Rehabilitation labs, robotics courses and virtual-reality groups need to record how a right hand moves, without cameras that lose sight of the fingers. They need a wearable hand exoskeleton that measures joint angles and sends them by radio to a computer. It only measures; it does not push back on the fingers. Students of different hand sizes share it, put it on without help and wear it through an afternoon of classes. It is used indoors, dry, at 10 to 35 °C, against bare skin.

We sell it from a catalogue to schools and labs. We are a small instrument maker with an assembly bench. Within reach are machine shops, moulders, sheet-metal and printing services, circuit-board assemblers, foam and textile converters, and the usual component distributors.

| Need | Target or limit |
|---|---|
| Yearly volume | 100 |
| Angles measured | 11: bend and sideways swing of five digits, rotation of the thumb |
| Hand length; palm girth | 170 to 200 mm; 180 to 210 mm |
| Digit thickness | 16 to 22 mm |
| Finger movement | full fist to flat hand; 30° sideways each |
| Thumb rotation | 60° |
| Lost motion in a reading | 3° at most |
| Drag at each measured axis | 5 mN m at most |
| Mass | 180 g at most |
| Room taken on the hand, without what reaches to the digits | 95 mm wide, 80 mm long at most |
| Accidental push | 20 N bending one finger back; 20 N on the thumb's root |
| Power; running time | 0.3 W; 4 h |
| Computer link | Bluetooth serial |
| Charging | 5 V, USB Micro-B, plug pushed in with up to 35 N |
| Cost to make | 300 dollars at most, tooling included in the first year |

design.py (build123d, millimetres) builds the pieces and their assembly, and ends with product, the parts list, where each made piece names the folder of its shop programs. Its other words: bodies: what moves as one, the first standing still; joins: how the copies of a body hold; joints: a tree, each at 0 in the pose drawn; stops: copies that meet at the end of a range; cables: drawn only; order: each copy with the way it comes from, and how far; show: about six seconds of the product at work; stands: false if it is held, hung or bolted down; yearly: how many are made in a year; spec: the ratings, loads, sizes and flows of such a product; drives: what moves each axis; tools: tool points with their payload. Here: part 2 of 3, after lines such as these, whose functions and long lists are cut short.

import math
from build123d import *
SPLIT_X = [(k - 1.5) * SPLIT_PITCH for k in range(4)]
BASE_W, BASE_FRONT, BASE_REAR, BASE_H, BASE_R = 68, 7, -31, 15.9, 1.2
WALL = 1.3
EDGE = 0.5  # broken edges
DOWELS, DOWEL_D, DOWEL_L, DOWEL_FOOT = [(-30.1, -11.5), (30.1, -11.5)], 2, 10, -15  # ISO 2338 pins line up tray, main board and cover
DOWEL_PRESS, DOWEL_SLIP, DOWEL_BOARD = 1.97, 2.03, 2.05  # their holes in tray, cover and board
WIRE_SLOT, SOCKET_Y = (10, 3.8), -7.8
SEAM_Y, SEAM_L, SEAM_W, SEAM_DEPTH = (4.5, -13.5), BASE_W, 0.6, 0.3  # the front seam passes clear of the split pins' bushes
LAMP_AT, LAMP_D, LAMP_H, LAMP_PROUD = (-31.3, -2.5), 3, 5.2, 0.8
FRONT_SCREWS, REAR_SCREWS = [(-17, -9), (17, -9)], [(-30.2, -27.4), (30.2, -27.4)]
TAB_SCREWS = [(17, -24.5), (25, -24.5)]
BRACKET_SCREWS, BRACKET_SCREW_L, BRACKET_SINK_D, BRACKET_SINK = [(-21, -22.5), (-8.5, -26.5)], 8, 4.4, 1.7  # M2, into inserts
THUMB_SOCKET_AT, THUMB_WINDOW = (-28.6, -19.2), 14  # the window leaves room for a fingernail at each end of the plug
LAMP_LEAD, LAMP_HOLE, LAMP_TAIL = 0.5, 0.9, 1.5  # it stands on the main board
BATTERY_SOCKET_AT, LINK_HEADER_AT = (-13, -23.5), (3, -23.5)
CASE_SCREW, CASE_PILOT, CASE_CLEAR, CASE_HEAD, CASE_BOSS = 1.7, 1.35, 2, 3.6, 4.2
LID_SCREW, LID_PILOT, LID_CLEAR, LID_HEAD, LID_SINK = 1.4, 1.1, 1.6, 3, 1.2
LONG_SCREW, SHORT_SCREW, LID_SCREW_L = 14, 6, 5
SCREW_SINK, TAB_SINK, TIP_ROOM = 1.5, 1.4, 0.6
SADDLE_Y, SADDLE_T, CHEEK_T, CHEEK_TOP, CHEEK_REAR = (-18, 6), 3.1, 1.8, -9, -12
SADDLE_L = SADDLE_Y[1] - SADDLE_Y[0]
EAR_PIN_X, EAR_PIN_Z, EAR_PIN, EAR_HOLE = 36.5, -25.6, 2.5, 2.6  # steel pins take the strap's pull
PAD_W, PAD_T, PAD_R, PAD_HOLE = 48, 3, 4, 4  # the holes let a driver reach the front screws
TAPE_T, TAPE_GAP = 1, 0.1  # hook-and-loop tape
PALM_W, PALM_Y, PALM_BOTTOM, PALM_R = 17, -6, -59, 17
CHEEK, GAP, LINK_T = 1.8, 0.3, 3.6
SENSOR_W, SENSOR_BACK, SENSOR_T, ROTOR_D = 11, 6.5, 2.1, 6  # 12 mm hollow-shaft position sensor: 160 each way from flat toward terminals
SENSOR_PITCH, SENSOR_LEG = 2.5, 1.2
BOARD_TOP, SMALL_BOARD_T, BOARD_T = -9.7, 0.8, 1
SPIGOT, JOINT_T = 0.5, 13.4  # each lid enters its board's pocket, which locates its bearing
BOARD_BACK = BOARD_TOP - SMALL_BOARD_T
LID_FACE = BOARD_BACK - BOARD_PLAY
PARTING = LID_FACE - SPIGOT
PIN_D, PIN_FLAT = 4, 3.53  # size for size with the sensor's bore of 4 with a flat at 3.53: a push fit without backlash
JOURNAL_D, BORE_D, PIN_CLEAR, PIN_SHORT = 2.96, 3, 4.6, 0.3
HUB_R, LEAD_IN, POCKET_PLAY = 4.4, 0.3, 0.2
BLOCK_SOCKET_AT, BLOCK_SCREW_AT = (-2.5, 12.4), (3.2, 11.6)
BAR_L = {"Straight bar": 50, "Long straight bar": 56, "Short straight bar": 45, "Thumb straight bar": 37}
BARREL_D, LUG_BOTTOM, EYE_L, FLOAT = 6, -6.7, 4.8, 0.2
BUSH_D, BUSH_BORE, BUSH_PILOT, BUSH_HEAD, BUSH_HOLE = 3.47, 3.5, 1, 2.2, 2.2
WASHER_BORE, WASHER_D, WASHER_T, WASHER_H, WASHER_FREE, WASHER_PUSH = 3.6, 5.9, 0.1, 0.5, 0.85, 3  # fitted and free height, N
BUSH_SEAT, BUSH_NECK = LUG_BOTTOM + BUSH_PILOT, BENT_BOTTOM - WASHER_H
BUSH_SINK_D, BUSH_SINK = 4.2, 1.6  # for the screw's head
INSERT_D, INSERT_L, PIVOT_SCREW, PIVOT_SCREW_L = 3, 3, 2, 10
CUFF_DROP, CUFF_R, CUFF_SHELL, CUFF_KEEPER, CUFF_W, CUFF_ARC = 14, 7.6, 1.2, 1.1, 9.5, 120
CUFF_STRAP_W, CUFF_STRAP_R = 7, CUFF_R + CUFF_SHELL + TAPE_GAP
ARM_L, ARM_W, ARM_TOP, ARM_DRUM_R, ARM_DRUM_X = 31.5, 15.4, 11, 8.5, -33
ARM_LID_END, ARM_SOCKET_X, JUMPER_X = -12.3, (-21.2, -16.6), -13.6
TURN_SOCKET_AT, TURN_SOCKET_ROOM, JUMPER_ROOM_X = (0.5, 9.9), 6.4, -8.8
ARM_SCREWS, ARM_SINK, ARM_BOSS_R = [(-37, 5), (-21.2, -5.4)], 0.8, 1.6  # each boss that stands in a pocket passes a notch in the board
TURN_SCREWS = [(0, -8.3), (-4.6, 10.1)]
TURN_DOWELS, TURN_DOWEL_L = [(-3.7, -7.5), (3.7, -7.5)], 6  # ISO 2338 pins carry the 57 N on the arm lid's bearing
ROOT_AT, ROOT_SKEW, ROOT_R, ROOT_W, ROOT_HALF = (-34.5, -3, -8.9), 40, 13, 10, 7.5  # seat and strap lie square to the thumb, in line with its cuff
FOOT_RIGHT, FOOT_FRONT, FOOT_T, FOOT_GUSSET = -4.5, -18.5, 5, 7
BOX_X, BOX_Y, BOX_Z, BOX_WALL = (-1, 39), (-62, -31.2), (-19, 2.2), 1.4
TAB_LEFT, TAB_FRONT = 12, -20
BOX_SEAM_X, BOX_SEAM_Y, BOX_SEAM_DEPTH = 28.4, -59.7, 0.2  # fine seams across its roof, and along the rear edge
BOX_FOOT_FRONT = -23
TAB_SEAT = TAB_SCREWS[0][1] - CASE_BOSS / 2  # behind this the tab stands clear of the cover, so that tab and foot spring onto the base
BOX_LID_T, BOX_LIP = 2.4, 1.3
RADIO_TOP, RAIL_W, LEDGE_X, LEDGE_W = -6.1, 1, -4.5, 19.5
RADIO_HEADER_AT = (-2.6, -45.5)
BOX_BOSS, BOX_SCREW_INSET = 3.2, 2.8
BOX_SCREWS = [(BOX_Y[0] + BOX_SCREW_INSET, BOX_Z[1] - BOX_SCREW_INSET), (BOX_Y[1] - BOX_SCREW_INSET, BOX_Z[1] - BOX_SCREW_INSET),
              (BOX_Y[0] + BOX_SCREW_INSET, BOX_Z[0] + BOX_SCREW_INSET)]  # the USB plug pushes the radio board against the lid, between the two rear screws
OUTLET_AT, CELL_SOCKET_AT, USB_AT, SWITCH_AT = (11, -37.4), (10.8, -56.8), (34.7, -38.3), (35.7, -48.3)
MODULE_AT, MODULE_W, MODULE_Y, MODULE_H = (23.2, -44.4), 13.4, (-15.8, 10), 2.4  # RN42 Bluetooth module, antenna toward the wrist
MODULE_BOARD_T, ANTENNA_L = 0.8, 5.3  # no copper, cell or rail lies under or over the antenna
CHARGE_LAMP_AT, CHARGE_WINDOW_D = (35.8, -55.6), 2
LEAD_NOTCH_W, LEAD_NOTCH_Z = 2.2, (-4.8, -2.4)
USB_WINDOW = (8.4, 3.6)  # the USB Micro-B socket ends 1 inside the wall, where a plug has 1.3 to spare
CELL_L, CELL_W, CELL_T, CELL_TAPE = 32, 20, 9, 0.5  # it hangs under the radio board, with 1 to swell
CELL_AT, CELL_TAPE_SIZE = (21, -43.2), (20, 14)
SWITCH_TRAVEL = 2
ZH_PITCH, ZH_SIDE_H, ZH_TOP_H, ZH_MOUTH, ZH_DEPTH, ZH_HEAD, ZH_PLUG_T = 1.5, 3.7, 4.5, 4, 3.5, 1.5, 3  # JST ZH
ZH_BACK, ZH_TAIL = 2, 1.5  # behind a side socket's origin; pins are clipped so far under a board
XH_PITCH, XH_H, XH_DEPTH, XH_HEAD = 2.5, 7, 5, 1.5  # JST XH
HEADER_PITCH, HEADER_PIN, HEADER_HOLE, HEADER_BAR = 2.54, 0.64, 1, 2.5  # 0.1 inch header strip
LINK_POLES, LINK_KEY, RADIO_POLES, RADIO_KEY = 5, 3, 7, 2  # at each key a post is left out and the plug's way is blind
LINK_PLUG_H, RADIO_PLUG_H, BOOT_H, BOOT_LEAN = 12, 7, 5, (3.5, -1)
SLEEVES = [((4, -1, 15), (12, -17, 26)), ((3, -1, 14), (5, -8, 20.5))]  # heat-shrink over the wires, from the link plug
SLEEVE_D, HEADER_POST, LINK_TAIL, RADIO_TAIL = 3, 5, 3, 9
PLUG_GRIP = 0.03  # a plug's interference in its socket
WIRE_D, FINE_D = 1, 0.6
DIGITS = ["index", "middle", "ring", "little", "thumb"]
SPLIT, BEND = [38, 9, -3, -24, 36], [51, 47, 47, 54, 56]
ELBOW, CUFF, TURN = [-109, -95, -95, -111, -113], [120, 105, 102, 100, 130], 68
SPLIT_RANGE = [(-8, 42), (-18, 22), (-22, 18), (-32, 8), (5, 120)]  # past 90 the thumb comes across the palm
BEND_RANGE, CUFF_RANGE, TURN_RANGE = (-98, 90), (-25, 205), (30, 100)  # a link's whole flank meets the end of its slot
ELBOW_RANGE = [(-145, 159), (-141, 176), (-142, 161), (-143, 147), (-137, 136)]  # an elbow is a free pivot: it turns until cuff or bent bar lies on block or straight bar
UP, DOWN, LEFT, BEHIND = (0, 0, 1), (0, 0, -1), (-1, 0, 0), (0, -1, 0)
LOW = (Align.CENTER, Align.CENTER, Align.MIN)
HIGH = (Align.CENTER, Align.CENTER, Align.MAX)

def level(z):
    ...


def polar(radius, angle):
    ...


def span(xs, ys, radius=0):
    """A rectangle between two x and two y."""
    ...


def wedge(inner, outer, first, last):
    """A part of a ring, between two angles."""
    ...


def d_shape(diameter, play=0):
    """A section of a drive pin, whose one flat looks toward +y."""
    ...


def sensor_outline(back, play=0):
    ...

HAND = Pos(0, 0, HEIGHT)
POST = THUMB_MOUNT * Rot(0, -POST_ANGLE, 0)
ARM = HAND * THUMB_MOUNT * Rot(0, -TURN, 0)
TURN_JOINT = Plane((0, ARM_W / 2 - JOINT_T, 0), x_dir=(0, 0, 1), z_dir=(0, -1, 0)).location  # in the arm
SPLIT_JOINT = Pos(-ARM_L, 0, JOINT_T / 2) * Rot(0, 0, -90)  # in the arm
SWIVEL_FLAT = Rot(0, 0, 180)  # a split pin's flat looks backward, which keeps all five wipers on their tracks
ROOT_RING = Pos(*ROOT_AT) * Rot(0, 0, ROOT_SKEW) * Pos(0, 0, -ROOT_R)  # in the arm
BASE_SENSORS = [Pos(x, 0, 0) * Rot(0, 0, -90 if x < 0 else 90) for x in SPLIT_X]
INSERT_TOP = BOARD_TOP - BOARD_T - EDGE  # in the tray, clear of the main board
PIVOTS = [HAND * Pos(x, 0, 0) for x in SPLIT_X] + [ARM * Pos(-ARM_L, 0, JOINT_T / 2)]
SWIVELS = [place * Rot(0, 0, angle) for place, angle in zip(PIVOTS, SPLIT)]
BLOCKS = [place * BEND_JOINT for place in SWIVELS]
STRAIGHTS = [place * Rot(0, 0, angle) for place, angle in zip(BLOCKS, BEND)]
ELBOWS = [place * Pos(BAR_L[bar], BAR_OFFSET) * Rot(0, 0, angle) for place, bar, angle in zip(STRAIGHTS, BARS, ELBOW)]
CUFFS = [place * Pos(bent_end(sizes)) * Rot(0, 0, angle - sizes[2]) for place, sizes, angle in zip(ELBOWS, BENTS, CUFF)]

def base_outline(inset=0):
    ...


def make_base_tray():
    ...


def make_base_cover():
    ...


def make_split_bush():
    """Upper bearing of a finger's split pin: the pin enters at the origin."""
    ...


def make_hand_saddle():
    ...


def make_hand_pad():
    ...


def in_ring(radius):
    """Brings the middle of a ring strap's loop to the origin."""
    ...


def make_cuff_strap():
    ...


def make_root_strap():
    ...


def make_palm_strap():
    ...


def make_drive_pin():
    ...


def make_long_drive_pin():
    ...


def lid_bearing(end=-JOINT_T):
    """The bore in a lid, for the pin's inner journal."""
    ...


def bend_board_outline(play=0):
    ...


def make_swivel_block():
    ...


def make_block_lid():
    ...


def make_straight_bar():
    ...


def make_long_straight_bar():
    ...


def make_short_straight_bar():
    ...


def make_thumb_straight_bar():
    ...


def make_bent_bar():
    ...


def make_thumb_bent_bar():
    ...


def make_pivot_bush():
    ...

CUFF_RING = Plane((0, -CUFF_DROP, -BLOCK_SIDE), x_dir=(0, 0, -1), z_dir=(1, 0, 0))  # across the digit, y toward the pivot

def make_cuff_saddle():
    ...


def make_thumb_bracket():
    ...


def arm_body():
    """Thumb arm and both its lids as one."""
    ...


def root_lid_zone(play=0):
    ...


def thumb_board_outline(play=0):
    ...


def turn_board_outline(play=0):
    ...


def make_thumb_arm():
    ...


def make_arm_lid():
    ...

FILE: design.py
def make_root_saddle():
    ring = Plane(ROOT_RING * Rot(90, 0, 0))
    with BuildPart() as saddle:
        with BuildSketch(ring) as seat:  # sits on the root of the thumb
            add(span((-ROOT_HALF, ROOT_HALF), (ROOT_R / 2, ROOT_R + 2 * CHEEK)))
            Circle(ROOT_R - CUFF_SHELL, mode=Mode.SUBTRACT)
            fillet(seat.vertices(), EDGE)
        extrude(amount=ROOT_W / 2, both=True)
        add(arm_body())
        add(root_lid_zone(POCKET_PLAY), mode=Mode.INTERSECT)  # it ends clear of the arm lid
        extrude(SPLIT_JOINT * level(PARTING).location * thumb_board_outline(), SPIGOT)
        with BuildSketch(ring):  # the strap's tunnel, with level mouths
            add([wedge(ROOT_R, ROOT_R + TAPE_T + GAP, 0, 180), span((-ROOT_HALF, ROOT_HALF), (0, ROOT_R))])
            Circle(ROOT_R, mode=Mode.SUBTRACT)
        extrude(amount=CUFF_STRAP_W / 2 + FLOAT, both=True, mode=Mode.SUBTRACT)
        with Locations(SPLIT_JOINT):  # the bore ends in the strap's tunnel
            add(lid_bearing(ROOT_AT[2] - JOINT_T / 2), mode=Mode.SUBTRACT)
        with BuildSketch(level(JOINT_T / 2 + LID_FACE)):  # clears the sockets' pins
            for x, half in zip(ARM_SOCKET_X, (2 * ZH_PITCH, 3 * ZH_PITCH)):
                add(span((x - ZH_PITCH, ARM_LID_END), (-half, half)))
        extrude(amount=-ZH_TAIL, mode=Mode.SUBTRACT)
    return saddle.part


# ---------------------------------------------------------------- Rear box

def box_section(inset=0):
    return span((BOX_Y[0] + inset, BOX_Y[1] - inset), (BOX_Z[0] + inset, BOX_Z[1] - inset), 1 if inset == 0 else EDGE)


RADIO_END = BOX_X[1] - BOX_WALL - FLOAT
LID_INSIDE = BOX_X[0] + BOX_LID_T


def make_rear_box():
    inside = BOX_X[1] - BOX_WALL
    with BuildPart() as box:
        extrude(Plane.YZ.offset(LID_INSIDE) * box_section(), BOX_X[1] - LID_INSIDE)
        extrude(span((TAB_LEFT, BOX_X[1]), (BOX_Y[1] - 2, TAB_FRONT), EDGE), BOX_Z[1])  # the tab on the base's cover
        extrude(level(BOX_Z[0]) * span((TAB_LEFT, BOX_X[1]), (BOX_Y[1] - 2, BOX_FOOT_FRONT), EDGE), SADDLE_T)  # the foot under its tray
        chamfer(box.faces().sort_by(Axis.X)[-1].edges().filter_by(lambda edge: edge.center().Y < BOX_Y[1] - 2), EDGE)
        extrude(span((TAB_LEFT, BOX_X[1]), (BOX_Y[1], TAB_SEAT)), GAP, mode=Mode.SUBTRACT)  # the relief under the tab's root
        extrude(Plane.YZ.offset(BOX_X[0]) * box_section(BOX_WALL), inside - BOX_X[0], mode=Mode.SUBTRACT)
        with BuildSketch(Plane.YZ.offset(LID_INSIDE)):  # rails for the radio board, and screw ribs
            for wall, way in ((BOX_Y[0] + BOX_WALL, 1), (BOX_Y[1] - BOX_WALL, -1)):
                for z in (RADIO_TOP + GAP, RADIO_TOP - BOARD_T - RAIL_W):
                    add(span((wall, wall + way * RAIL_W), (z, z + RAIL_W)))
            with Locations(*BOX_SCREWS):
                Rectangle(BOX_BOSS, BOX_BOSS)
        extrude(amount=inside - LID_INSIDE)
        antenna = span((LID_INSIDE, MODULE_AT[0] + MODULE_W / 2 + RAIL_W), (BOX_Y[0] + BOX_WALL, MODULE_AT[1]))  # the rear top rail begins beyond the module
        extrude(level(RADIO_TOP) * antenna, MODULE_H, mode=Mode.SUBTRACT)
        with BuildSketch(Plane.YZ.offset(LID_INSIDE)):
            with Locations(*BOX_SCREWS):
                Circle(LID_PILOT / 2)
        extrude(amount=LID_SINK + LID_SCREW_L + TIP_ROOM - BOX_LID_T, mode=Mode.SUBTRACT)
        lead = span((BOX_Y[1] - BOX_WALL, BOX_Y[1]), LEAD_NOTCH_Z)  # the battery lead is laid into this notch
        extrude(Plane.YZ.offset(LID_INSIDE) * lead, LEAD_NOTCH_W, mode=Mode.SUBTRACT)
        with BuildSketch(Plane.YZ.offset(inside)):  # for the USB plug, the switch's lever and the charge lamp
            with Locations((USB_AT[1], RADIO_TOP + 1.4)):
                RectangleRounded(*USB_WINDOW, EDGE)
            with Locations((SWITCH_AT[1], RADIO_TOP + 1.8)):
                Rectangle(1.5 + SWITCH_TRAVEL + 2 * EDGE, 2.5)
            with Locations((CHARGE_LAMP_AT[1], RADIO_TOP + CHARGE_WINDOW_D / 2)):
                Circle(CHARGE_WINDOW_D / 2)
        extrude(amount=BOX_WALL, mode=Mode.SUBTRACT)
        with BuildSketch(level(BOX_Z[1])):
            add([span(BOX_X, (BOX_SEAM_Y, BOX_SEAM_Y + SEAM_W)), span((BOX_SEAM_X, BOX_SEAM_X + SEAM_W), (BOX_SEAM_Y, TAB_FRONT))])
        extrude(amount=-BOX_SEAM_DEPTH, mode=Mode.SUBTRACT)
        with Locations(*[(x, y, BOX_Z[1]) for x, y in TAB_SCREWS]):
            Cylinder(CASE_CLEAR / 2, BOX_Z[1], align=HIGH, mode=Mode.SUBTRACT)
            Cylinder(CASE_HEAD / 2, TAB_SINK, align=HIGH, mode=Mode.SUBTRACT)
        with Locations((*REAR_SCREWS[1], BOX_Z[0])):
            Cylinder(CASE_CLEAR / 2, SADDLE_T, align=LOW, mode=Mode.SUBTRACT)
            Cylinder(CASE_HEAD / 2, SCREW_SINK, align=LOW, mode=Mode.SUBTRACT)
    return box.part


def make_box_lid():
    face = Plane.YZ.offset(BOX_X[0])
    with BuildPart() as lid:
        extrude(face * box_section(), BOX_LID_T)
        with BuildSketch(face):  # side lips, which enter the box
            for wall, way in ((BOX_Y[0], 1), (BOX_Y[1], -1)):
                add(span((wall, wall + way * (BOX_WALL + RAIL_W + FLOAT)), (BOX_Z[0], RADIO_TOP - BOARD_T - 2 * RAIL_W)))
            add(box_section(BOX_WALL + POCKET_PLAY), mode=Mode.INTERSECT)
            with Locations(*BOX_SCREWS):
                Rectangle(BOX_BOSS + 2 * POCKET_PLAY, BOX_BOSS + 2 * POCKET_PLAY, mode=Mode.SUBTRACT)
        extrude(amount=BOX_LID_T + BOX_LIP)
        with BuildSketch(face):  # a seam sets off its rim
            add(box_section(BOX_WALL))
            add(box_section(BOX_WALL + SEAM_W), mode=Mode.SUBTRACT)
        extrude(amount=BOX_SEAM_DEPTH, mode=Mode.SUBTRACT)
        with Locations(*[face.location * Pos(y, z) for y, z in BOX_SCREWS]):
            Cylinder(LID_CLEAR / 2, BOX_LID_T, align=LOW, mode=Mode.SUBTRACT)
            Cylinder(LID_HEAD / 2, LID_SINK, align=LOW, mode=Mode.SUBTRACT)
        slot = span((RADIO_HEADER_AT[1] - LEDGE_W / 2 - GAP, BOX_Y[1]), (RADIO_TOP - BOARD_T - GAP, RADIO_TOP + GAP))
        extrude(face * slot, BOX_LID_T, mode=Mode.SUBTRACT)  # open toward the base: the lid slides onto the finished board's ledge
    return lid.part


# ---------------------------------------------------------------- Boards

def main_board_outline():
    with BuildSketch() as outline:
        add(base_outline(WALL + FLOAT))
        with Locations(*[(x, 0) for x in SPLIT_X]):
            Circle(PIN_CLEAR / 2, mode=Mode.SUBTRACT)
        with Locations(*FRONT_SCREWS, *REAR_SCREWS):
            Circle(CASE_CLEAR / 2, mode=Mode.SUBTRACT)
        with Locations(*DOWELS):
            Circle(DOWEL_BOARD / 2, mode=Mode.SUBTRACT)
    return outline.sketch


def radio_board_outline():
    with BuildSketch() as outline:
        add(span((LID_INSIDE, RADIO_END), (BOX_Y[0] + BOX_WALL + FLOAT, BOX_Y[1] - BOX_WALL - FLOAT), EDGE))
        add(span((LEDGE_X, LID_INSIDE + 2), (RADIO_HEADER_AT[1] - LEDGE_W / 2, RADIO_HEADER_AT[1] + LEDGE_W / 2), EDGE))
    return outline.sketch


def header_pins(poles, blind=None):
    return [Pos((k - (poles - 1) / 2) * HEADER_PITCH, 0) for k in range(poles) if k != blind]


def pierced(outline):
    with BuildSketch() as board:
        add(outline)
        Circle(PIN_CLEAR / 2, mode=Mode.SUBTRACT)
    return board.sketch


def bare_board(outline, thickness, holes=()):
    with BuildPart() as board:
        extrude(outline, thickness)
        for place, poles, d in holes:
            with Locations(*[place * pin for pin in header_pins(poles)]):
                Cylinder(d / 2, thickness, align=LOW, mode=Mode.SUBTRACT)
    return board.part


def make_main_board():
    return bare_board(main_board_outline(), BOARD_T, [(Pos(*LINK_HEADER_AT), LINK_POLES, HEADER_HOLE), (Pos(*LAMP_AT) * Rot(0, 0, 90), 2, LAMP_HOLE)])


def make_radio_board():
    return bare_board(radio_board_outline(), BOARD_T, [(Pos(*RADIO_HEADER_AT) * Rot(0, 0, -90), RADIO_POLES, HEADER_HOLE)])


def make_bend_board():
    return bare_board(pierced(bend_board_outline()), SMALL_BOARD_T)


def make_thumb_board():
    return bare_board(pierced(thumb_board_outline()), SMALL_BOARD_T)


def make_turn_board():
    return bare_board(pierced(turn_board_outline()), SMALL_BOARD_T)


# ---------------------------------------------------------------- Bought parts

def make_sensor_body():
    with BuildPart() as body:
        extrude(sensor_outline(SENSOR_BACK), SENSOR_T)
        Cylinder(ROTOR_D / 2 + 0.03, SENSOR_T, align=LOW, mode=Mode.SUBTRACT)
        with Locations(*[(k * SENSOR_PITCH, SENSOR_BACK + SENSOR_LEG / 2) for k in (-1, 0, 1)]):
            Box(0.8, SENSOR_LEG, 0.3, align=LOW)
    return body.part


def make_sensor_rotor():
    with BuildPart() as rotor:
        with BuildSketch(level(0.1)):
            Circle(ROTOR_D / 2)
            add(d_shape(PIN_D), mode=Mode.SUBTRACT)
        extrude(amount=SENSOR_T - 0.2)
    return rotor.part


def zh_nose(poles, grip=0):
    """The section by which a JST ZH plug goes in, with its key."""
    with BuildSketch() as nose:
        Rectangle(poles * ZH_PITCH + grip, 2.2 + grip)
        with Locations((0, 1.2)):
            Rectangle(1, 0.4)
    return nose.sketch


def zh_plug(poles):
    with BuildPart() as plug:
        extrude(zh_nose(poles, PLUG_GRIP), -ZH_DEPTH)
        Box((poles + 1) * ZH_PITCH, ZH_PLUG_T, ZH_HEAD, align=LOW)
    return plug.part


SIDE_MOUTH = Pos(0, -ZH_MOUTH, ZH_SIDE_H / 2) * Rot(90, 0, 0)
TOP_MOUTH = Pos(0, 0, ZH_TOP_H)


def zh_side_socket(poles):
    with BuildPart() as socket:
        extrude(span((-(poles + 2) * ZH_PITCH / 2, (poles + 2) * ZH_PITCH / 2), (-ZH_MOUTH, ZH_BACK)), ZH_SIDE_H)
        extrude(SIDE_MOUTH * zh_nose(poles), -ZH_DEPTH, mode=Mode.SUBTRACT)
    return socket.part


def zh_top_socket(poles):
    with BuildPart() as socket:
        Box((poles + 1) * ZH_PITCH, 3.5, ZH_TOP_H, align=LOW)
        extrude(TOP_MOUTH * zh_nose(poles), -ZH_DEPTH, mode=Mode.SUBTRACT)
    return socket.part


def xh_nose(grip=0):
    with BuildSketch() as nose:
        Rectangle(5.8 + grip, 4.1 + grip)
        with Locations((-1.8, -2.2), (1.8, -2.2)):  # keys
            Rectangle(0.7, 0.6)
    return nose.sketch


def make_battery_socket():
    with BuildPart() as socket:
        Box(7.4, 5.75, XH_H, align=LOW)
        extrude(level(XH_H) * xh_nose(), -XH_DEPTH, mode=Mode.SUBTRACT)
    return socket.part


def make_battery_plug():
    with BuildPart() as plug:
        extrude(xh_nose(PLUG_GRIP), -XH_DEPTH)
        Box(8, 4.6, XH_HEAD, align=LOW)
    return plug.part


def pin_row(poles, grip=0, blind=None):
    with BuildSketch() as row:
        with Locations(*header_pins(poles, blind)):
            Rectangle(HEADER_PIN - grip, HEADER_PIN - grip)
    return row.sketch


def header_bar(poles):
    with BuildPart() as bar:
        Box(poles * HEADER_PITCH, HEADER_PITCH, HEADER_BAR, align=LOW)
        extrude(pin_row(poles), HEADER_BAR, mode=Mode.SUBTRACT)
    return bar.part


def header_post(tail):
    with BuildPart() as post:
        with Locations((0, 0, -tail)):
            Box(HEADER_PIN, HEADER_PIN, tail + HEADER_BAR + HEADER_POST, align=LOW)
    return post.part


def make_link_plug():
    with BuildPart() as plug:  # a keyed housing in a heat-shrink boot: turned round or shifted, its blind way meets a post
        with BuildSketch():
            RectangleRounded(LINK_POLES * HEADER_PITCH + 1.5, 4.6, 1.5)
        extrude(amount=LINK_PLUG_H)
        with BuildSketch(level(LINK_PLUG_H)):
            RectangleRounded(LINK_POLES * HEADER_PITCH + 1.5, 4.6, 1.5)
        with BuildSketch(Plane((*BOOT_LEAN, LINK_PLUG_H + BOOT_H), x_dir=(1, 0, 0), z_dir=(0, -1, 2))):
            RectangleRounded(6.5, 3.2, 1.2)
        loft()
        for root, tip in SLEEVES:
            with Locations(Plane(root, z_dir=Vector(tip) - root)):
                Cylinder(SLEEVE_D / 2, (Vector(tip) - root).length, align=LOW)
        extrude(pin_row(LINK_POLES, PLUG_GRIP, LINK_KEY), HEADER_POST + EDGE, mode=Mode.SUBTRACT)
    return plug.part


def make_radio_plug():
    with BuildPart() as plug:
        Box(RADIO_POLES * HEADER_PITCH, HEADER_PITCH, RADIO_PLUG_H, align=LOW)
        extrude(pin_row(RADIO_POLES, PLUG_GRIP, RADIO_KEY), HEADER_POST + EDGE, mode=Mode.SUBTRACT)
        with Locations((0, -HEADER_PITCH / 2, RADIO_PLUG_H / 2)):  # latch windows
            with GridLocations(HEADER_PITCH, 1, RADIO_POLES, 1):
                Box(1.4, 2 * EDGE, 3, mode=Mode.SUBTRACT)
    return plug.part


def make_bluetooth_module():
    xs = (-MODULE_W / 2, MODULE_W / 2)
    with BuildPart() as module:
        extrude(span(xs, MODULE_Y), MODULE_BOARD_T)
        extrude(span((xs[0] + EDGE, xs[1] - EDGE), (MODULE_Y[0] + ANTENNA_L + EDGE, MODULE_Y[1] - EDGE)), MODULE_H)  # its shield
    return module.part


def make_usb_socket():
    with BuildPart() as socket:  # USB Micro-B
        extrude(span((-3.75, 3.75), (-3.35, 1.65)), 2.8)
        with Locations((0, -3.35, 1.4)):
            Box(6.9, 7, 1.85, mode=Mode.SUBTRACT)
        with Locations((0, -1.2, 1.7)):
            Box(5, 3, 0.6)
    return socket.part


def make_switch_body():
    with BuildPart() as body:
        Box(9, 3.6, 3.5, align=LOW)
        with Locations((0, -1.8, 1.8)):
            Box(1.5 + SWITCH_TRAVEL, 3, 1.6, mode=Mode.SUBTRACT)
    return body.part


def make_switch_lever():
    with BuildPart() as lever:
        with Locations((-SWITCH_TRAVEL / 2, -2.2, 1.8)):
            Box(1.5, 3.7, 1.5)
    return lever.part


def make_cell():
    with BuildPart() as cell:
        Box(CELL_L, CELL_W, CELL_T, align=LOW)
        fillet(cell.edges().filter_by(Axis.X), 2.5)
    return cell.part


def make_cell_tape():
    with BuildPart() as tape:
        Box(*CELL_TAPE_SIZE, CELL_TAPE, align=LOW)
    return tape.part


def make_lamp():
    with BuildPart() as lamp:
        Cylinder(LAMP_D / 2, LAMP_H - LAMP_D / 2, align=LOW)
        with Locations((0, 0, LAMP_H - LAMP_D / 2)):
            Sphere(LAMP_D / 2)
        with Locations(*header_pins(2)):
            Box(LAMP_LEAD, LAMP_LEAD, LAMP_PROUD - LAMP_H - BOARD_TOP + BOARD_T + LAMP_TAIL, align=HIGH)
    return lamp.part


def dowel(d, length):
    with BuildPart() as pin:
        Cylinder(d / 2, length, align=LOW)
        chamfer(pin.edges().filter_by(GeomType.CIRCLE), d / 10)
    return pin.part

def make_insert():
    with BuildPart() as insert:
        Cylinder(INSERT_D / 2, INSERT_L, align=HIGH)
        Cylinder(PIVOT_SCREW / 2, INSERT_L, align=HIGH, mode=Mode.SUBTRACT)
    return insert.part


def make_wave_washer():
    bow = WASHER_H - WASHER_T
    radius = (WASHER_D ** 2 / 4 + bow ** 2) / (2 * bow)
    with BuildPart() as washer:  # at its fitted height: the belly lies on the bush's head, and both tips on the eye
        with BuildSketch(Plane.XZ):
            with Locations((0, radius + WASHER_T)):
                add(wedge(radius, radius + WASHER_T, 240, 300))
        extrude(amount=WASHER_D, both=True)
        Cylinder(WASHER_D / 2, WASHER_D, mode=Mode.INTERSECT)
        Cylinder(WASHER_BORE / 2, WASHER_D, mode=Mode.SUBTRACT)
    return washer.part


def pan_screw(d, length, head, high, point=0):
    with BuildPart() as screw:
        Cylinder(head / 2, high, align=LOW)
        fillet(screw.faces().sort_by(Axis.Z)[-1].edges(), high / 2)
        Cylinder(d / 2, length - point, align=HIGH)
        if point:
            with Locations((0, 0, point - length)):
                Cone(d / 10, d / 2, point, align=HIGH)
        with Locations((0, 0, high)):  # cross recess
            Box(head / 2, d / 4, high / 2, align=HIGH, mode=Mode.SUBTRACT)
            Box(d / 4, head / 2, high / 2, align=HIGH, mode=Mode.SUBTRACT)
    return screw.part


def tapping_screw(d, length):
    return pan_screw(d, length, 1.9 * d, 0.83 * d, 0.8 * d)


# ---------------------------------------------------------------- Places of the small parts

FLIP = Rot(180, 0, 0)
TURN_AXIS, THUMB_SPLIT = ARM * TURN_JOINT, ARM * SPLIT_JOINT
TONGUE = HAND * POST * TURN_JOINT
PINS = [*STRAIGHTS, *[place * SWIVEL_FLAT for place in SWIVELS], TONGUE]
SENSORS = [*BLOCKS, *[HAND * place for place in BASE_SENSORS], THUMB_SPLIT, TURN_AXIS]
FREE_PIVOTS = [*ELBOWS, *CUFFS]
ON_BOARD = Pos(0, 0, BOARD_TOP)
BLOCK_SOCKETS = [place * ON_BOARD * Pos(*BLOCK_SOCKET_AT) * Rot(0, 0, -90) for place in BLOCKS]
ARM_SOCKETS = [THUMB_SPLIT * ON_BOARD * Pos(0, ARM_L + x) for x in ARM_SOCKET_X]
THUMB_SOCKET = HAND * Pos(*THUMB_SOCKET_AT, BOARD_TOP - BOARD_T) * Rot(0, 0, 90) * FLIP
BATTERY_SOCKET, LINK_HEADER = (HAND * ON_BOARD * Pos(*at) for at in (BATTERY_SOCKET_AT, LINK_HEADER_AT))
ON_RADIO = HAND * Pos(0, 0, RADIO_TOP)
RADIO_HEADER, OUTLET = (ON_RADIO * Pos(*at) * Rot(0, 0, -90) for at in (RADIO_HEADER_AT, OUTLET_AT))
CELL_SOCKET, TURN_SOCKET = ON_RADIO * Pos(*CELL_SOCKET_AT, -BOARD_T) * FLIP, TURN_AXIS * ON_BOARD * Pos(*TURN_SOCKET_AT)
TOP_SOCKETS = [*[HAND * ON_BOARD * Pos(x, SOCKET_Y) for x in SPLIT_X], ARM_SOCKETS[0], TURN_SOCKET, CELL_SOCKET]
USB, SWITCH = (ON_RADIO * Pos(*at) * Rot(0, 0, 90) for at in (USB_AT, SWITCH_AT))
CELL_TOP = ON_RADIO * Pos(*CELL_AT, -BOARD_T - CELL_TAPE)
LAMP = HAND * Pos(*LAMP_AT, LAMP_PROUD - LAMP_H) * Rot(0, 0, 90)
LID_SEAT = Pos(0, 0, LID_SINK - JOINT_T) * FLIP
LID_SCREWS = [*[place * Pos(*BLOCK_SCREW_AT) * LID_SEAT for place in BLOCKS], *[ARM * Pos(x, y, ARM_SINK - JOINT_T / 2) * FLIP for x, y in ARM_SCREWS],
              *[TURN_AXIS * Pos(*at) * LID_SEAT for at in TURN_SCREWS], *[HAND * Pos(BOX_X[0] + LID_SINK, y, z) * Rot(0, -90, 0) for y, z in BOX_SCREWS]]
UNDER_SEAT = SCREW_SINK - BASE_H - SADDLE_T
INSERTS = [*[place * Pos(0, 0, BUSH_SEAT) * FLIP for place in FREE_PIVOTS], *[HAND * Pos(x, y, INSERT_TOP) for x, y in BRACKET_SCREWS]]

if __name__ == "__main__":
    pin, block, lid, bend_board = make_drive_pin(), make_swivel_block(), make_block_lid(), make_bend_board()
    straight, bent, bush, saddle, cuff_strap = make_straight_bar(), make_bent_bar(), make_pivot_bush(), make_cuff_saddle(), make_cuff_strap()
    sensor, rotor, insert, pivot_screw = make_sensor_body(), make_sensor_rotor(), make_insert(), pan_screw(PIVOT_SCREW, PIVOT_SCREW_L, 4, 1.6)
    side_socket, top_socket, plug, wide_plug = zh_side_socket(3), zh_top_socket(3), zh_plug(3), zh_plug(5)
    lid_screw, long_screw, short_screw = tapping_screw(LID_SCREW, LID_SCREW_L), tapping_screw(CASE_SCREW, LONG_SCREW), tapping_screw(CASE_SCREW, SHORT_SCREW)
    link_post, radio_post, strap_pin, base_dowel = header_post(LINK_TAIL), header_post(RADIO_TAIL), dowel(EAR_PIN, SADDLE_L), dowel(DOWEL_D, DOWEL_L)
    bracket_screw, lid_dowel, washer = pan_screw(PIVOT_SCREW, BRACKET_SCREW_L, 4, 1.6), dowel(DOWEL_D, TURN_DOWEL_L), make_wave_washer()
    split_bush = make_split_bush()
    assembly = Compound(children=[
        HAND * make_base_tray(),  # Base tray-1
        HAND * make_base_cover(),  # Base cover-1
        *[HAND * Pos(x, 0, -CHEEK) * FLIP * split_bush for x in SPLIT_X],  # Split bush
        *[HAND * Pos(x, y, DOWEL_FOOT) * base_dowel for x, y in DOWELS],  # Base dowel
        HAND * make_hand_saddle(),  # Hand saddle-1
        HAND * Pos(0, 0, -BASE_H - SADDLE_T - PAD_T) * make_hand_pad(),  # Hand pad-1
        HAND * Pos(0, PALM_Y, PALM_BOTTOM) * make_palm_strap(),  # Palm strap-1
        *[HAND * Pos(x, SADDLE_Y[1], EAR_PIN_Z) * Rot(90, 0, 0) * strap_pin for x in (-EAR_PIN_X, EAR_PIN_X)],  # Strap pin
        HAND * Pos(0, 0, BOARD_TOP - BOARD_T) * make_main_board(),  # Main board-1
        HAND * make_rear_box(),  # Rear box-1
        HAND * make_box_lid(),  # Box lid-1
        ON_RADIO * Pos(0, 0, -BOARD_T) * make_radio_board(),  # Radio board-1
        HAND * make_thumb_bracket(),  # Thumb bracket-1
        ARM * make_thumb_arm(),  # Thumb arm-1
        ARM * make_arm_lid(),  # Arm lid-1
        *[TURN_AXIS * Pos(x, y, -JOINT_T) * lid_dowel for x, y in TURN_DOWELS],  # Lid dowel
        ARM * make_root_saddle(),  # Root saddle-1
        ARM * ROOT_RING * in_ring(ROOT_R + TAPE_GAP) * make_root_strap(),  # Root strap-1
        THUMB_SPLIT * Pos(0, 0, BOARD_BACK) * make_thumb_board(),  # Thumb board-1
        TURN_AXIS * Pos(0, 0, BOARD_BACK) * make_turn_board(),  # Turn board-1
        *[place * block for place in BLOCKS],  # Swivel block
        *[place * lid for place in BLOCKS],  # Block lid
        *[place * Pos(0, 0, BOARD_BACK) * bend_board for place in BLOCKS],  # Bend board
        *[STRAIGHTS[k] * straight for k in (0, 2)],  # Straight bar
        STRAIGHTS[1] * make_long_straight_bar(),  # Long straight bar-1
        STRAIGHTS[3] * make_short_straight_bar(),  # Short straight bar-1
        STRAIGHTS[4] * make_thumb_straight_bar(),  # Thumb straight bar-1
        *[place * bent for place in ELBOWS[:4]],  # Bent bar
        ELBOWS[4] * make_thumb_bent_bar(),  # Thumb bent bar-1
        *[place * saddle for place in CUFFS],  # Cuff saddle
        *[place * CUFF_RING.location * Rot(-90, 0, 0) * in_ring(CUFF_STRAP_R) * cuff_strap for place in CUFFS],  # Cuff strap
        *[place * pin for place in PINS[:-1]],  # Drive pin
        TONGUE * make_long_drive_pin(),  # Long drive pin-1
        *[place * bush for place in FREE_PIVOTS],  # Pivot bush
        *[place * Pos(0, 0, BUSH_NECK) * washer for place in FREE_PIVOTS],  # Wave washer
        *[place * insert for place in INSERTS],  # Insert
        *[place * Pos(0, 0, BUSH_NECK - BUSH_HEAD + BUSH_SINK) * FLIP * pivot_screw for place in FREE_PIVOTS],  # Pivot screw
        *[place * ON_BOARD * sensor for place in SENSORS],  # Sensor body
        *[place * ON_BOARD * rotor for place in PINS],  # Sensor rotor
        *[place * side_socket for place in BLOCK_SOCKETS],  # Block socket
        *[place * top_socket for place in TOP_SOCKETS],  # Upright socket
        *[place * plug for place in [s * SIDE_MOUTH for s in BLOCK_SOCKETS] + [s * TOP_MOUTH for s in TOP_SOCKETS]],  # Sensor plug
        THUMB_SOCKET * zh_side_socket(5),  # Thumb socket-1
        ARM_SOCKETS[1] * zh_top_socket(5),  # Arm socket-1
        *[place * wide_plug for place in (THUMB_SOCKET * SIDE_MOUTH, ARM_SOCKETS[1] * TOP_MOUTH)],  # Thumb plug
        OUTLET * zh_side_socket(2),  # Supply socket-1
        OUTLET * SIDE_MOUTH * zh_plug(2),  # Supply plug-1
        BATTERY_SOCKET * make_battery_socket(),  # Battery socket-1
        BATTERY_SOCKET * Pos(0, 0, XH_H) * make_battery_plug(),  # Battery plug-1
        LINK_HEADER * header_bar(LINK_POLES),  # Link header-1
        LINK_HEADER * Pos(0, 0, HEADER_BAR) * make_link_plug(),  # Link plug-1
        RADIO_HEADER * header_bar(RADIO_POLES),  # Radio header-1
        RADIO_HEADER * Pos(0, 0, HEADER_BAR) * make_radio_plug(),  # Radio plug-1
        *[LINK_HEADER * place * link_post for place in header_pins(LINK_POLES, LINK_KEY)],  # Link header post
        *[RADIO_HEADER * place * radio_post for place in header_pins(RADIO_POLES, RADIO_KEY)],  # Radio header post
        ON_RADIO * Pos(*MODULE_AT) * make_bluetooth_module(),  # Bluetooth module-1
        USB * make_usb_socket(),  # USB socket-1
        SWITCH * make_switch_body(),  # Switch body-1
        SWITCH * make_switch_lever(),  # Switch lever-1
        CELL_TOP * make_cell_tape(),  # Cell tape-1
        CELL_TOP * Pos(0, 0, -CELL_T) * make_cell(),  # Cell-1
        LAMP * make_lamp(),  # Power lamp-1
        *[place * lid_screw for place in LID_SCREWS],  # Lid screw
        *[HAND * Pos(x, y, UNDER_SEAT) * FLIP * long_screw for x, y in FRONT_SCREWS + REAR_SCREWS],  # Long screw
        *[HAND * Pos(x, y, BOX_Z[1] - TAB_SINK) * short_screw for x, y in TAB_SCREWS],  # Short screw
        *[HAND * Pos(x, y, BRACKET_SINK - BASE_H - FOOT_T) * FLIP * bracket_screw for x, y in BRACKET_SCREWS],  # Bracket screw
    ])


# ---------------------------------------------------------------- Product

def point(place, at=(0, 0, 0)):
    return (place * Pos(at)).position


def way(place, along=(0, 0, 1)):
    return point(place, along) - place.position


def copies(piece, *numbers):
    return [f"{piece}-{n}" for n in numbers]


def put(what, place=None, along=(0, 0, 1), travel=25):
    step = {"put": [what] if isinstance(what, str) else what}
    return step if place is None else {**step, "from": way(place, along), "travel": travel}


def thread(what):
    return {"put": [what], "in_place": "threaded"}


def hinge(name, on, moves, place, limits, now):
    return {"name": name, "type": "hinge", "on": on, "moves": moves, "at": place.position, "axis": way(place), "range": [limits[0] - now, limits[1] - now], "holds_by": "hand",
            **({"after": MAKE_WAY[name]} if name in MAKE_WAY else {})}


def wires(finishes, *route, d=WIRE_D):
    """Wires side by side along stations of (body, point, direction, step from one wire to the next)."""
    return [{"d": d, "finish": f"{finish} pvc", "through": [[body, at + Vector(step) * (k - (len(finishes) - 1) / 2), Vector(toward).normalized()] for body, at, toward, step in route]}
            for k, finish in enumerate(finishes)]


def station(body, place, at, toward, step=(0, 0, 0)):
    return body, point(place, at), way(place, toward), way(place, step)


def leaves(body, mouth, pitch=ZH_PITCH, head=ZH_HEAD):
    return station(body, mouth, (0, 0, head), (0, 0, 1), (pitch, 0, 0))


def enters(body, mouth, pitch=ZH_PITCH, head=ZH_HEAD):
    return station(body, mouth, (0, 0, head), (0, 0, -1), (pitch, 0, 0))


BLACK, LAY = "black plastic", 1.1 * WIRE_D
SENSOR = "rotary position sensor, 12 mm, 10 kilohm potentiometer, hollow shaft 4 with flat"
SLIDE = "slide switch SPDT, right angle, surface mount, 6 V 0.3 A"
MAKE_WAY = {  # a digit reaches the end of its range when its neighbours give way
    "index split": {"little split": -8, "ring split": -19, "middle split": -27},
    "middle split": {"little split": -8, "ring split": -19},
    "ring split": {"little split": -8, "middle split": 13},
    "little split": {"middle split": 13, "ring split": 19},
}
MAKE_WAY |= {f"{digit} bend": {f"{digit} elbow": -33 - elbow} for digit, elbow in zip(DIGITS, ELBOW)}  # a curling digit opens its elbow
MAKE_WAY |= {f"{digit} cuff": {f"{digit} elbow": -53 - elbow} for digit, elbow in zip(DIGITS, ELBOW)}
LINK_POSTS, RADIO_POSTS = copies("Link header post", *range(1, 5)), copies("Radio header post", *range(1, 7))
BAR_COPIES = ["Straight bar-1", "Long straight bar-1", "Straight bar-2", "Short straight bar-1", "Thumb straight bar-1"]
BENT_COPIES = [*copies("Bent bar", 1, 2, 3, 4), "Thumb bent bar-1"]

pieces = {name: {"folder": name.lower().replace(" ", "_"), "material": material, "finish": finish} for material, finish, names in [
    ("ABS", BLACK, ["Base tray", "Base cover", "Hand saddle", "Rear box", "Box lid", "Thumb bracket", "Thumb arm", "Arm lid", "Root saddle", "Block lid", "Cuff saddle"]),
    ("PA12", BLACK, ["Swivel block", *BAR_L, "Bent bar", "Thumb bent bar"]),  # the links are tough nylon, dyed black: overloaded, they bend
    ("fabric", "black fabric", ["Palm strap", "Root strap", "Cuff strap"]),
    ("foam", "black foam", ["Hand pad"]),
    ("stainless steel 303", "blackened steel", ["Drive pin", "Long drive pin", "Pivot bush"]),
    ("brass", "brass", ["Split bush"]),
    ("FR4", "black plastic", ["Main board", "Radio board", "Bend board", "Thumb board", "Turn board"]),
] for name in names}
pieces |= {name: {"bought": sold, "material": material, "finish": finish, "grams": grams} for name, sold, material, finish, grams in [
    ("Sensor body", SENSOR, "PPS", BLACK, 0.3),
    ("Sensor rotor", SENSOR, "PPS", "white plastic", 0.06),
    ("Block socket", "JST ZH socket S3B-ZR-SM4A, 3 poles", "PA6", "white plastic", 0.2),
    ("Upright socket", "JST ZH socket B3B-ZR, 3 poles", "PA6", "white plastic", 0.12),
    ("Thumb socket", "JST ZH socket S5B-ZR-SM4A, 5 poles", "PA6", "white plastic", 0.28),
    ("Arm socket", "JST ZH socket B5B-ZR, 5 poles", "PA6", "white plastic", 0.19),
    ("Supply socket", "JST ZH socket S2B-ZR-SM4A, 2 poles", "PA6", "white plastic", 0.16),
    ("Sensor plug", "JST ZH plug ZHR-3, 3 poles", "PA6", "white plastic", 0.08),
    ("Thumb plug", "JST ZH plug ZHR-5, 5 poles", "PA6", "white plastic", 0.13),
    ("Supply plug", "JST ZH plug ZHR-2, 2 poles", "PA6", "white plastic", 0.06),
    ("Battery socket", "JST XH socket B2B-XH-A, 2 poles", "PA6", "white plastic", 0.3),
    ("Battery plug", "JST XH plug XHP-2, 2 poles", "PA6", "white plastic", 0.25),
    ("Link header", "header strip, 5 posts at 2.54 mm", "PA6", BLACK, 0.1),
    ("Link header post", "header strip, 5 posts at 2.54 mm", "brass", "tin", 0.04),
    ("Radio header", "header strip, 7 posts at 2.54 mm, long tails", "PA6", BLACK, 0.14),
    ("Radio header post", "header strip, 7 posts at 2.54 mm, long tails", "brass", "tin", 0.06),
    ("Link plug", "crimp plug 1x5, 2.54 mm pitch, one way blanked, in a heat-shrink boot", "PA6", "#2a62c8 plastic", 1),
    ("Radio plug", "crimp plug 1x7, 2.54 mm pitch, low, one way blanked", "PA6", BLACK, 0.5),
    ("Bluetooth module", "Bluetooth serial module RN42, 3.3 V 0.05 A", "FR4", "tin", 1.3),
    ("USB socket", "USB Micro-B socket, surface mount, 5 V", "stainless steel", "stainless steel", 0.25),
    ("Switch body", SLIDE, "PA6", "zinc steel", 0.25),
    ("Switch lever", SLIDE, "acetal", BLACK, 0.02),
    ("Cell", "lithium polymer pouch cell 9 x 20 x 32 over all, 3.7 V, 500 mAh, with protection board and 10 kilohm thermistor, three leads", "foil pouch, lithium polymer", "silver foil", 11),
    ("Cell tape", "double-sided foam tape 0.5 mm", "foam", "white foam", 0.1),
    ("Power lamp", "LED 3 mm red, rimless, 2 V 2 mA", "epoxy", "#e03020 plastic", 0.12),
]}
pieces |= {name: {"bought": sold, "finish": finish} for name, sold, finish in [
    ("Insert", f"INSERT M{PIVOT_SCREW}x{INSERT_L}", "brass"),
    ("Pivot screw", f"ISO7045 M{PIVOT_SCREW}x{PIVOT_SCREW_L}", "blackened steel"),
    ("Bracket screw", f"ISO7045 M{PIVOT_SCREW}x{BRACKET_SCREW_L}", "blackened steel"),
    ("Lid screw", f"TAPPING {LID_SCREW}x{LID_SCREW_L}", "blackened steel"),
    ("Long screw", f"TAPPING {CASE_SCREW}x{LONG_SCREW}", "blackened steel"),
    ("Short screw", f"TAPPING {CASE_SCREW}x{SHORT_SCREW}", "blackened steel"),
    ("Base dowel", f"ISO2338 {DOWEL_D}x{DOWEL_L}", "stainless steel"),
    ("Lid dowel", f"ISO2338 {DOWEL_D}x{TURN_DOWEL_L}", "blackened steel"),
    ("Strap pin", f"ISO2338 {EAR_PIN}x{SADDLE_L}", "blackened steel"),
]}
pieces["Wave washer"] = {"bought": f"wave spring washer {WASHER_BORE} x {WASHER_D} x {WASHER_T}, one bow, {WASHER_FREE} high when free, {WASHER_PUSH} N at {WASHER_H}",
                         "material": "stainless spring steel 301", "finish": "blackened steel", "grams": 0.014, "flexible": True}

bodies = {
    "base": ["Base tray-1"],
    "switch": ["Switch lever-1"],
    "thumb arm": ["Thumb arm-1", "Arm lid-1", "Root saddle-1", "Root strap-1", "Thumb board-1", "Turn board-1", *copies("Upright socket", 5, 6), "Arm socket-1",
                  *copies("Sensor plug", 10, 11), "Thumb plug-2", *copies("Sensor body", 10, 11), *copies("Lid screw", 6, 7, 8, 9), *copies("Lid dowel", 1, 2)],
}
joints = [
    {"name": "power", "type": "slide", "on": "base", "moves": "switch", "at": SWITCH.position, "axis": way(SWITCH, (1, 0, 0)), "range": [0, SWITCH_TRAVEL],
     "holds_by": ["Switch lever-1", "Switch body-1"]},
    hinge("thumb rotation", "base", "thumb arm", TURN_AXIS, TURN_RANGE, TURN),
]
stops = [{"joint": "thumb rotation", "at": at, "between": ["Thumb arm-1", "Thumb bracket-1"]} for at in joints[1]["range"]]
joins = [
    ["Hand pad-1", "Hand saddle-1", "glue"], *[[pin, "Hand saddle-1", "glue"] for pin in copies("Strap pin", 1, 2)],
    ["Root strap-1", "Root saddle-1", "tie"],  # each strap runs through its saddle and closes on itself by hook and loop
    ["Cell tape-1", "Radio board-1", "glue"], ["Cell-1", "Cell tape-1", "glue"], ["Power lamp-1", "Main board-1", "solder"],
    ["Thumb board-1", "Thumb arm-1", "glue"], ["Turn board-1", "Thumb arm-1", "glue"],  # a dab of silicone takes up a sensor board's play, and peels off
    ["Long drive pin-1", "Thumb bracket-1", "press"], ["Sensor body-11", "Turn board-1", "solder"], ["Upright socket-6", "Turn board-1", "solder"],
    *[[part, "Base tray-1", "press"] for part in (*copies("Base dowel", 1, 2), *copies("Insert", 11, 12))],
    *[[part, "Base cover-1", "press"] for part in copies("Split bush", 1, 2, 3, 4)],
    *[[part, "Thumb arm-1", "press"] for part in copies("Lid dowel", 1, 2)],
    *[[part, "Thumb board-1", "solder"] for part in ("Sensor body-10", "Upright socket-5", "Arm socket-1")],
    *[[part, "Main board-1", "solder"] for part in (*copies("Sensor body", 6, 7, 8, 9), *copies("Upright socket", 1, 2, 3, 4), "Thumb socket-1", "Battery socket-1", "Link header-1")],
    *[[part, "Radio board-1", "solder"] for part in ("Supply socket-1", "Upright socket-7", "Bluetooth module-1", "Radio header-1", "USB socket-1", "Switch body-1")],
    *[[plug, socket, "press"] for plug, socket in [  # plugs pull out by hand: their sprung contacts hold them
        ("Thumb plug-1", "Thumb socket-1"), ("Thumb plug-2", "Arm socket-1"), ("Supply plug-1", "Supply socket-1"), ("Sensor plug-11", "Upright socket-6"),
        ("Sensor plug-12", "Upright socket-7"), ("Battery plug-1", "Battery socket-1"), *[("Link plug-1", post) for post in LINK_POSTS], *[("Radio plug-1", post) for post in RADIO_POSTS]]],
]
order = []
for k, digit in enumerate(DIGITS):
    n, m, bar, bent_copy, block_copy, cuff, place = k + 1, k + 6, BAR_COPIES[k], BENT_COPIES[k], f"Swivel block-{k + 1}", f"Cuff saddle-{k + 1}", BLOCKS[k]
    bodies |= {
        f"{digit} block": [block_copy, *[f"{piece}-{n}" for piece in ("Block lid", "Bend board", "Sensor body", "Block socket", "Sensor plug", "Lid screw")], f"Drive pin-{m}", f"Sensor rotor-{m}"],
        f"{digit} straight bar": [bar, *[f"{piece}-{n}" for piece in ("Drive pin", "Sensor rotor", "Insert", "Pivot bush", "Wave washer", "Pivot screw")]],
        f"{digit} bent bar": [bent_copy],
        f"{digit} cuff": [cuff, f"Cuff strap-{n}", *[f"{piece}-{m}" for piece in ("Insert", "Pivot bush", "Wave washer", "Pivot screw")]],
    }
    carrier, housing = ("thumb arm", "Thumb arm-1") if digit == "thumb" else ("base", "Base cover-1")
    folded = [cuff, bar if digit == "middle" else block_copy]  # the longest bar keeps its cuff off the block
    for joint, ends in [
        (hinge(f"{digit} split", carrier, f"{digit} block", PIVOTS[k], SPLIT_RANGE[k], SPLIT[k]), [[block_copy, housing]] * 2),
        (hinge(f"{digit} bend", f"{digit} block", f"{digit} straight bar", place, BEND_RANGE, BEND[k]), [[bar, block_copy]] * 2),
        (hinge(f"{digit} elbow", f"{digit} straight bar", f"{digit} bent bar", ELBOWS[k], ELBOW_RANGE[k], ELBOW[k]), [folded, [bent_copy, block_copy]]),
        (hinge(f"{digit} cuff", f"{digit} bent bar", f"{digit} cuff", CUFFS[k], CUFF_RANGE, CUFF[k]), [[cuff, bent_copy]] * 2),
    ]:
        joints.append(joint)
        stops += [{"joint": joint["name"], "at": at, "between": pair} for at, pair in zip(joint["range"], ends)]
    joins += [
        [f"Drive pin-{n}", bar, "press"], [f"Drive pin-{m}", block_copy, "press"],  # a punch in the outer bore frees the pin
        [f"Insert-{n}", bar, "press"], [f"Insert-{m}", cuff, "press"],  # knurled, and melted in
        [f"Sensor body-{n}", f"Bend board-{n}", "solder"], [f"Block socket-{n}", f"Bend board-{n}", "solder"], [f"Cuff strap-{n}", cuff, "tie"],
        [f"Bend board-{n}", block_copy, "glue"],
        *[[f"Pivot screw-{i}", f"Insert-{i}", "glue"] for i in (n, m)],  # a dry thread-locking patch
        [f"Sensor plug-{n}", f"Block socket-{n}", "press"], [f"Sensor plug-{m}", f"Upright socket-{n}", "press"],
    ]
    order += [
        {"group": f"{digit} sensor", "steps": [put(f"Bend board-{n}"), put([f"Sensor body-{n}", f"Sensor rotor-{n}"], place), put(f"Block socket-{n}", place)]},
        {"group": f"{digit} bar", "steps": [put(bar), put(f"Insert-{n}", place, DOWN)]},
        {"group": f"{digit} cuff", "steps": [put(cuff), put(f"Insert-{m}", place, DOWN), thread(f"Cuff strap-{n}")]},
        *[{"group": f"bush {i}", "steps": [put(f"Pivot bush-{i}"), put(f"Wave washer-{i}", place)]} for i in (n, m)],  # the grease keeps the washer on
        {"group": digit, "steps": [
            put(block_copy), put(f"@{digit} bar", place, polar(1, BEND_RANGE[0] / 2)),
            *[put(part, place, DOWN) for part in (f"Drive pin-{n}", f"@{digit} sensor", f"Block lid-{n}", f"Lid screw-{n}", bent_copy, f"@bush {n}", f"Pivot screw-{n}")],
            put(f"@{digit} cuff", place), put(f"@bush {m}", place, DOWN), put(f"Pivot screw-{m}", place, DOWN),
            *([put(f"Drive pin-{m}", SWIVELS[k], DOWN)] if digit != "thumb" else [])]},
    ]
order += [  # sunk sockets get their plugs while the board lies open; each lead's other plug passes the slot, and goes in last
    {"group": "main board", "steps": [  # the four sensors are soldered on a jig that has their pins and the two dowels
        put("Main board-1"), *[put([f"Sensor body-{m}", f"Sensor rotor-{m}"], HAND) for m in (6, 7, 8, 9)], put("Thumb socket-1", HAND, DOWN),
        put([*copies("Upright socket", 1, 2, 3, 4), "Battery socket-1", "Power lamp-1"], HAND), put(["Link header-1", *LINK_POSTS], HAND),
        put(copies("Sensor plug", 6, 7, 8, 9), HAND)]},
    {"group": "cover", "steps": [put("Base cover-1"), put(copies("Split bush", 1, 2, 3, 4), HAND, DOWN)]},
    {"group": "saddle", "steps": [put("Hand saddle-1"), put(copies("Strap pin", 1, 2), HAND, BEHIND, 30)]},
    {"group": "thumb board", "steps": [
        put("Thumb board-1"), put(["Sensor body-10", "Sensor rotor-10"], ARM), put(["Upright socket-5", "Arm socket-1"], ARM), put(["Sensor plug-10", "Thumb plug-2"], ARM)]},
    {"group": "turn board", "steps": [put("Turn board-1"), *[put(part, TURN_AXIS) for part in (["Sensor body-11", "Sensor rotor-11"], "Upright socket-6", "Sensor plug-11")]]},
    {"group": "thumb arm", "steps": [
        put("Thumb arm-1"), put(copies("Lid dowel", 1, 2), TURN_AXIS, DOWN), put("@thumb", SWIVELS[4], (0, 1, 0)),
        *[put(part, ARM, DOWN) for part in ("Drive pin-10", "@thumb board", "Root saddle-1", copies("Lid screw", 6, 7))]]},
    {"group": "thumb unit", "steps": [
        put("Thumb bracket-1"), put("@thumb arm", ARM, LEFT),
        *[put(part, TURN_AXIS, DOWN) for part in ("Long drive pin-1", "@turn board", "Arm lid-1", copies("Lid screw", 8, 9))]]},
    {"group": "radio", "steps": [  # the board is soldered and tested before cell and lid come near it
        put("Radio board-1"), put(["Bluetooth module-1", "Supply socket-1", "USB socket-1"], HAND), put(["Switch body-1", "Switch lever-1"], HAND),
        put("Upright socket-7", HAND, DOWN), put(["Radio header-1", *RADIO_POSTS], HAND),
        put("Supply plug-1", OUTLET * SIDE_MOUTH, travel=6), *[put(part, HAND, DOWN) for part in ("Cell tape-1", "Cell-1", "Sensor plug-12")],
        put("Box lid-1", HAND, BEHIND, 35)]},
    {"group": "box", "steps": [put("Rear box-1"), *[put(part, HAND, LEFT, 45) for part in ("@radio", copies("Lid screw", 10, 11, 12))]]},
    put("Base tray-1"), put([*copies("Insert", 11, 12), *copies("Base dowel", 1, 2)], HAND), put("@main board", HAND),
    *[put(f"@{digit}", HAND, travel=90) for digit in DIGITS[:4]],
    put("@cover", HAND, travel=60), put("@saddle", HAND, DOWN), put(copies("Long screw", 1, 2), HAND, DOWN),
    put("@thumb unit", HAND, BEHIND, 50), put(["Long screw-3", *copies("Bracket screw", 1, 2)], HAND, DOWN),
    put("@box", HAND, BEHIND), put("Long screw-4", HAND, DOWN), put(copies("Short screw", 1, 2), HAND),
    *[put(f"Sensor plug-{n}", socket * SIDE_MOUTH, travel=4) for n, socket in enumerate(BLOCK_SOCKETS, 1)],
    put(["Battery plug-1", "Radio plug-1"], HAND), put("Link plug-1", HAND), put("Thumb plug-1", HAND, LEFT),
    put("Hand pad-1", HAND, DOWN), thread("Palm strap-1"), thread("Root strap-1"),
]

# Rails: VBUS, 5 V 0.3 A from the USB socket to the charger, which charges the cell at 0.16 A, watched by its thermistor, and through a diode to the load;
# VBAT, 3.7 V 0.1 A from the cell, or 4.7 V from USB, through a 0.2 A resettable fuse, the slide switch and the battery lead to the main board, which reads it;
# +3V3, 0.03 A from the main board's regulator for controller, 2.4 GHz module, lamp and sensors.
# Finger bend sensors: three wires each to an analogue input. Finger split sensors: soldered to the main board.
# Thumb: five wires to the thumb board, which carries the split sensor and passes three on to the bend sensor and three to the rotation sensor.
# Bluetooth module: VLINK, 0.05 A from VBAT through a 0.1 A resettable fuse to its own regulator, ground and two serial lines in the link harness.
# There are no motors or brakes, and so no stop circuit.
RED = ["red"] * 3
cables = []
for k, x in enumerate(SPLIT_X):
    cables += wires(
        RED, leaves(f"{DIGITS[k]} block", BLOCK_SOCKETS[k] * SIDE_MOUTH),
        station(f"{DIGITS[k]} block", SWIVELS[k], (0, 8, 4.5), (0, -1, 0.7), (0.6 * LAY, -0.4 * LAY, -0.7 * LAY)),
        station("base", HAND, (x - 2, -5, 13), (0, -1, 0.1), (LAY, 0, 0)),
        station("base", HAND, (x - 1, -13.5, 8), (0.1, 0, -1), (LAY, 0, 0)),
        station("base", HAND, (x, -10.5, 3.8), (0, 1, -0.8), (LAY, 0, 0)),
        enters("base", TOP_SOCKETS[k] * TOP_MOUTH))
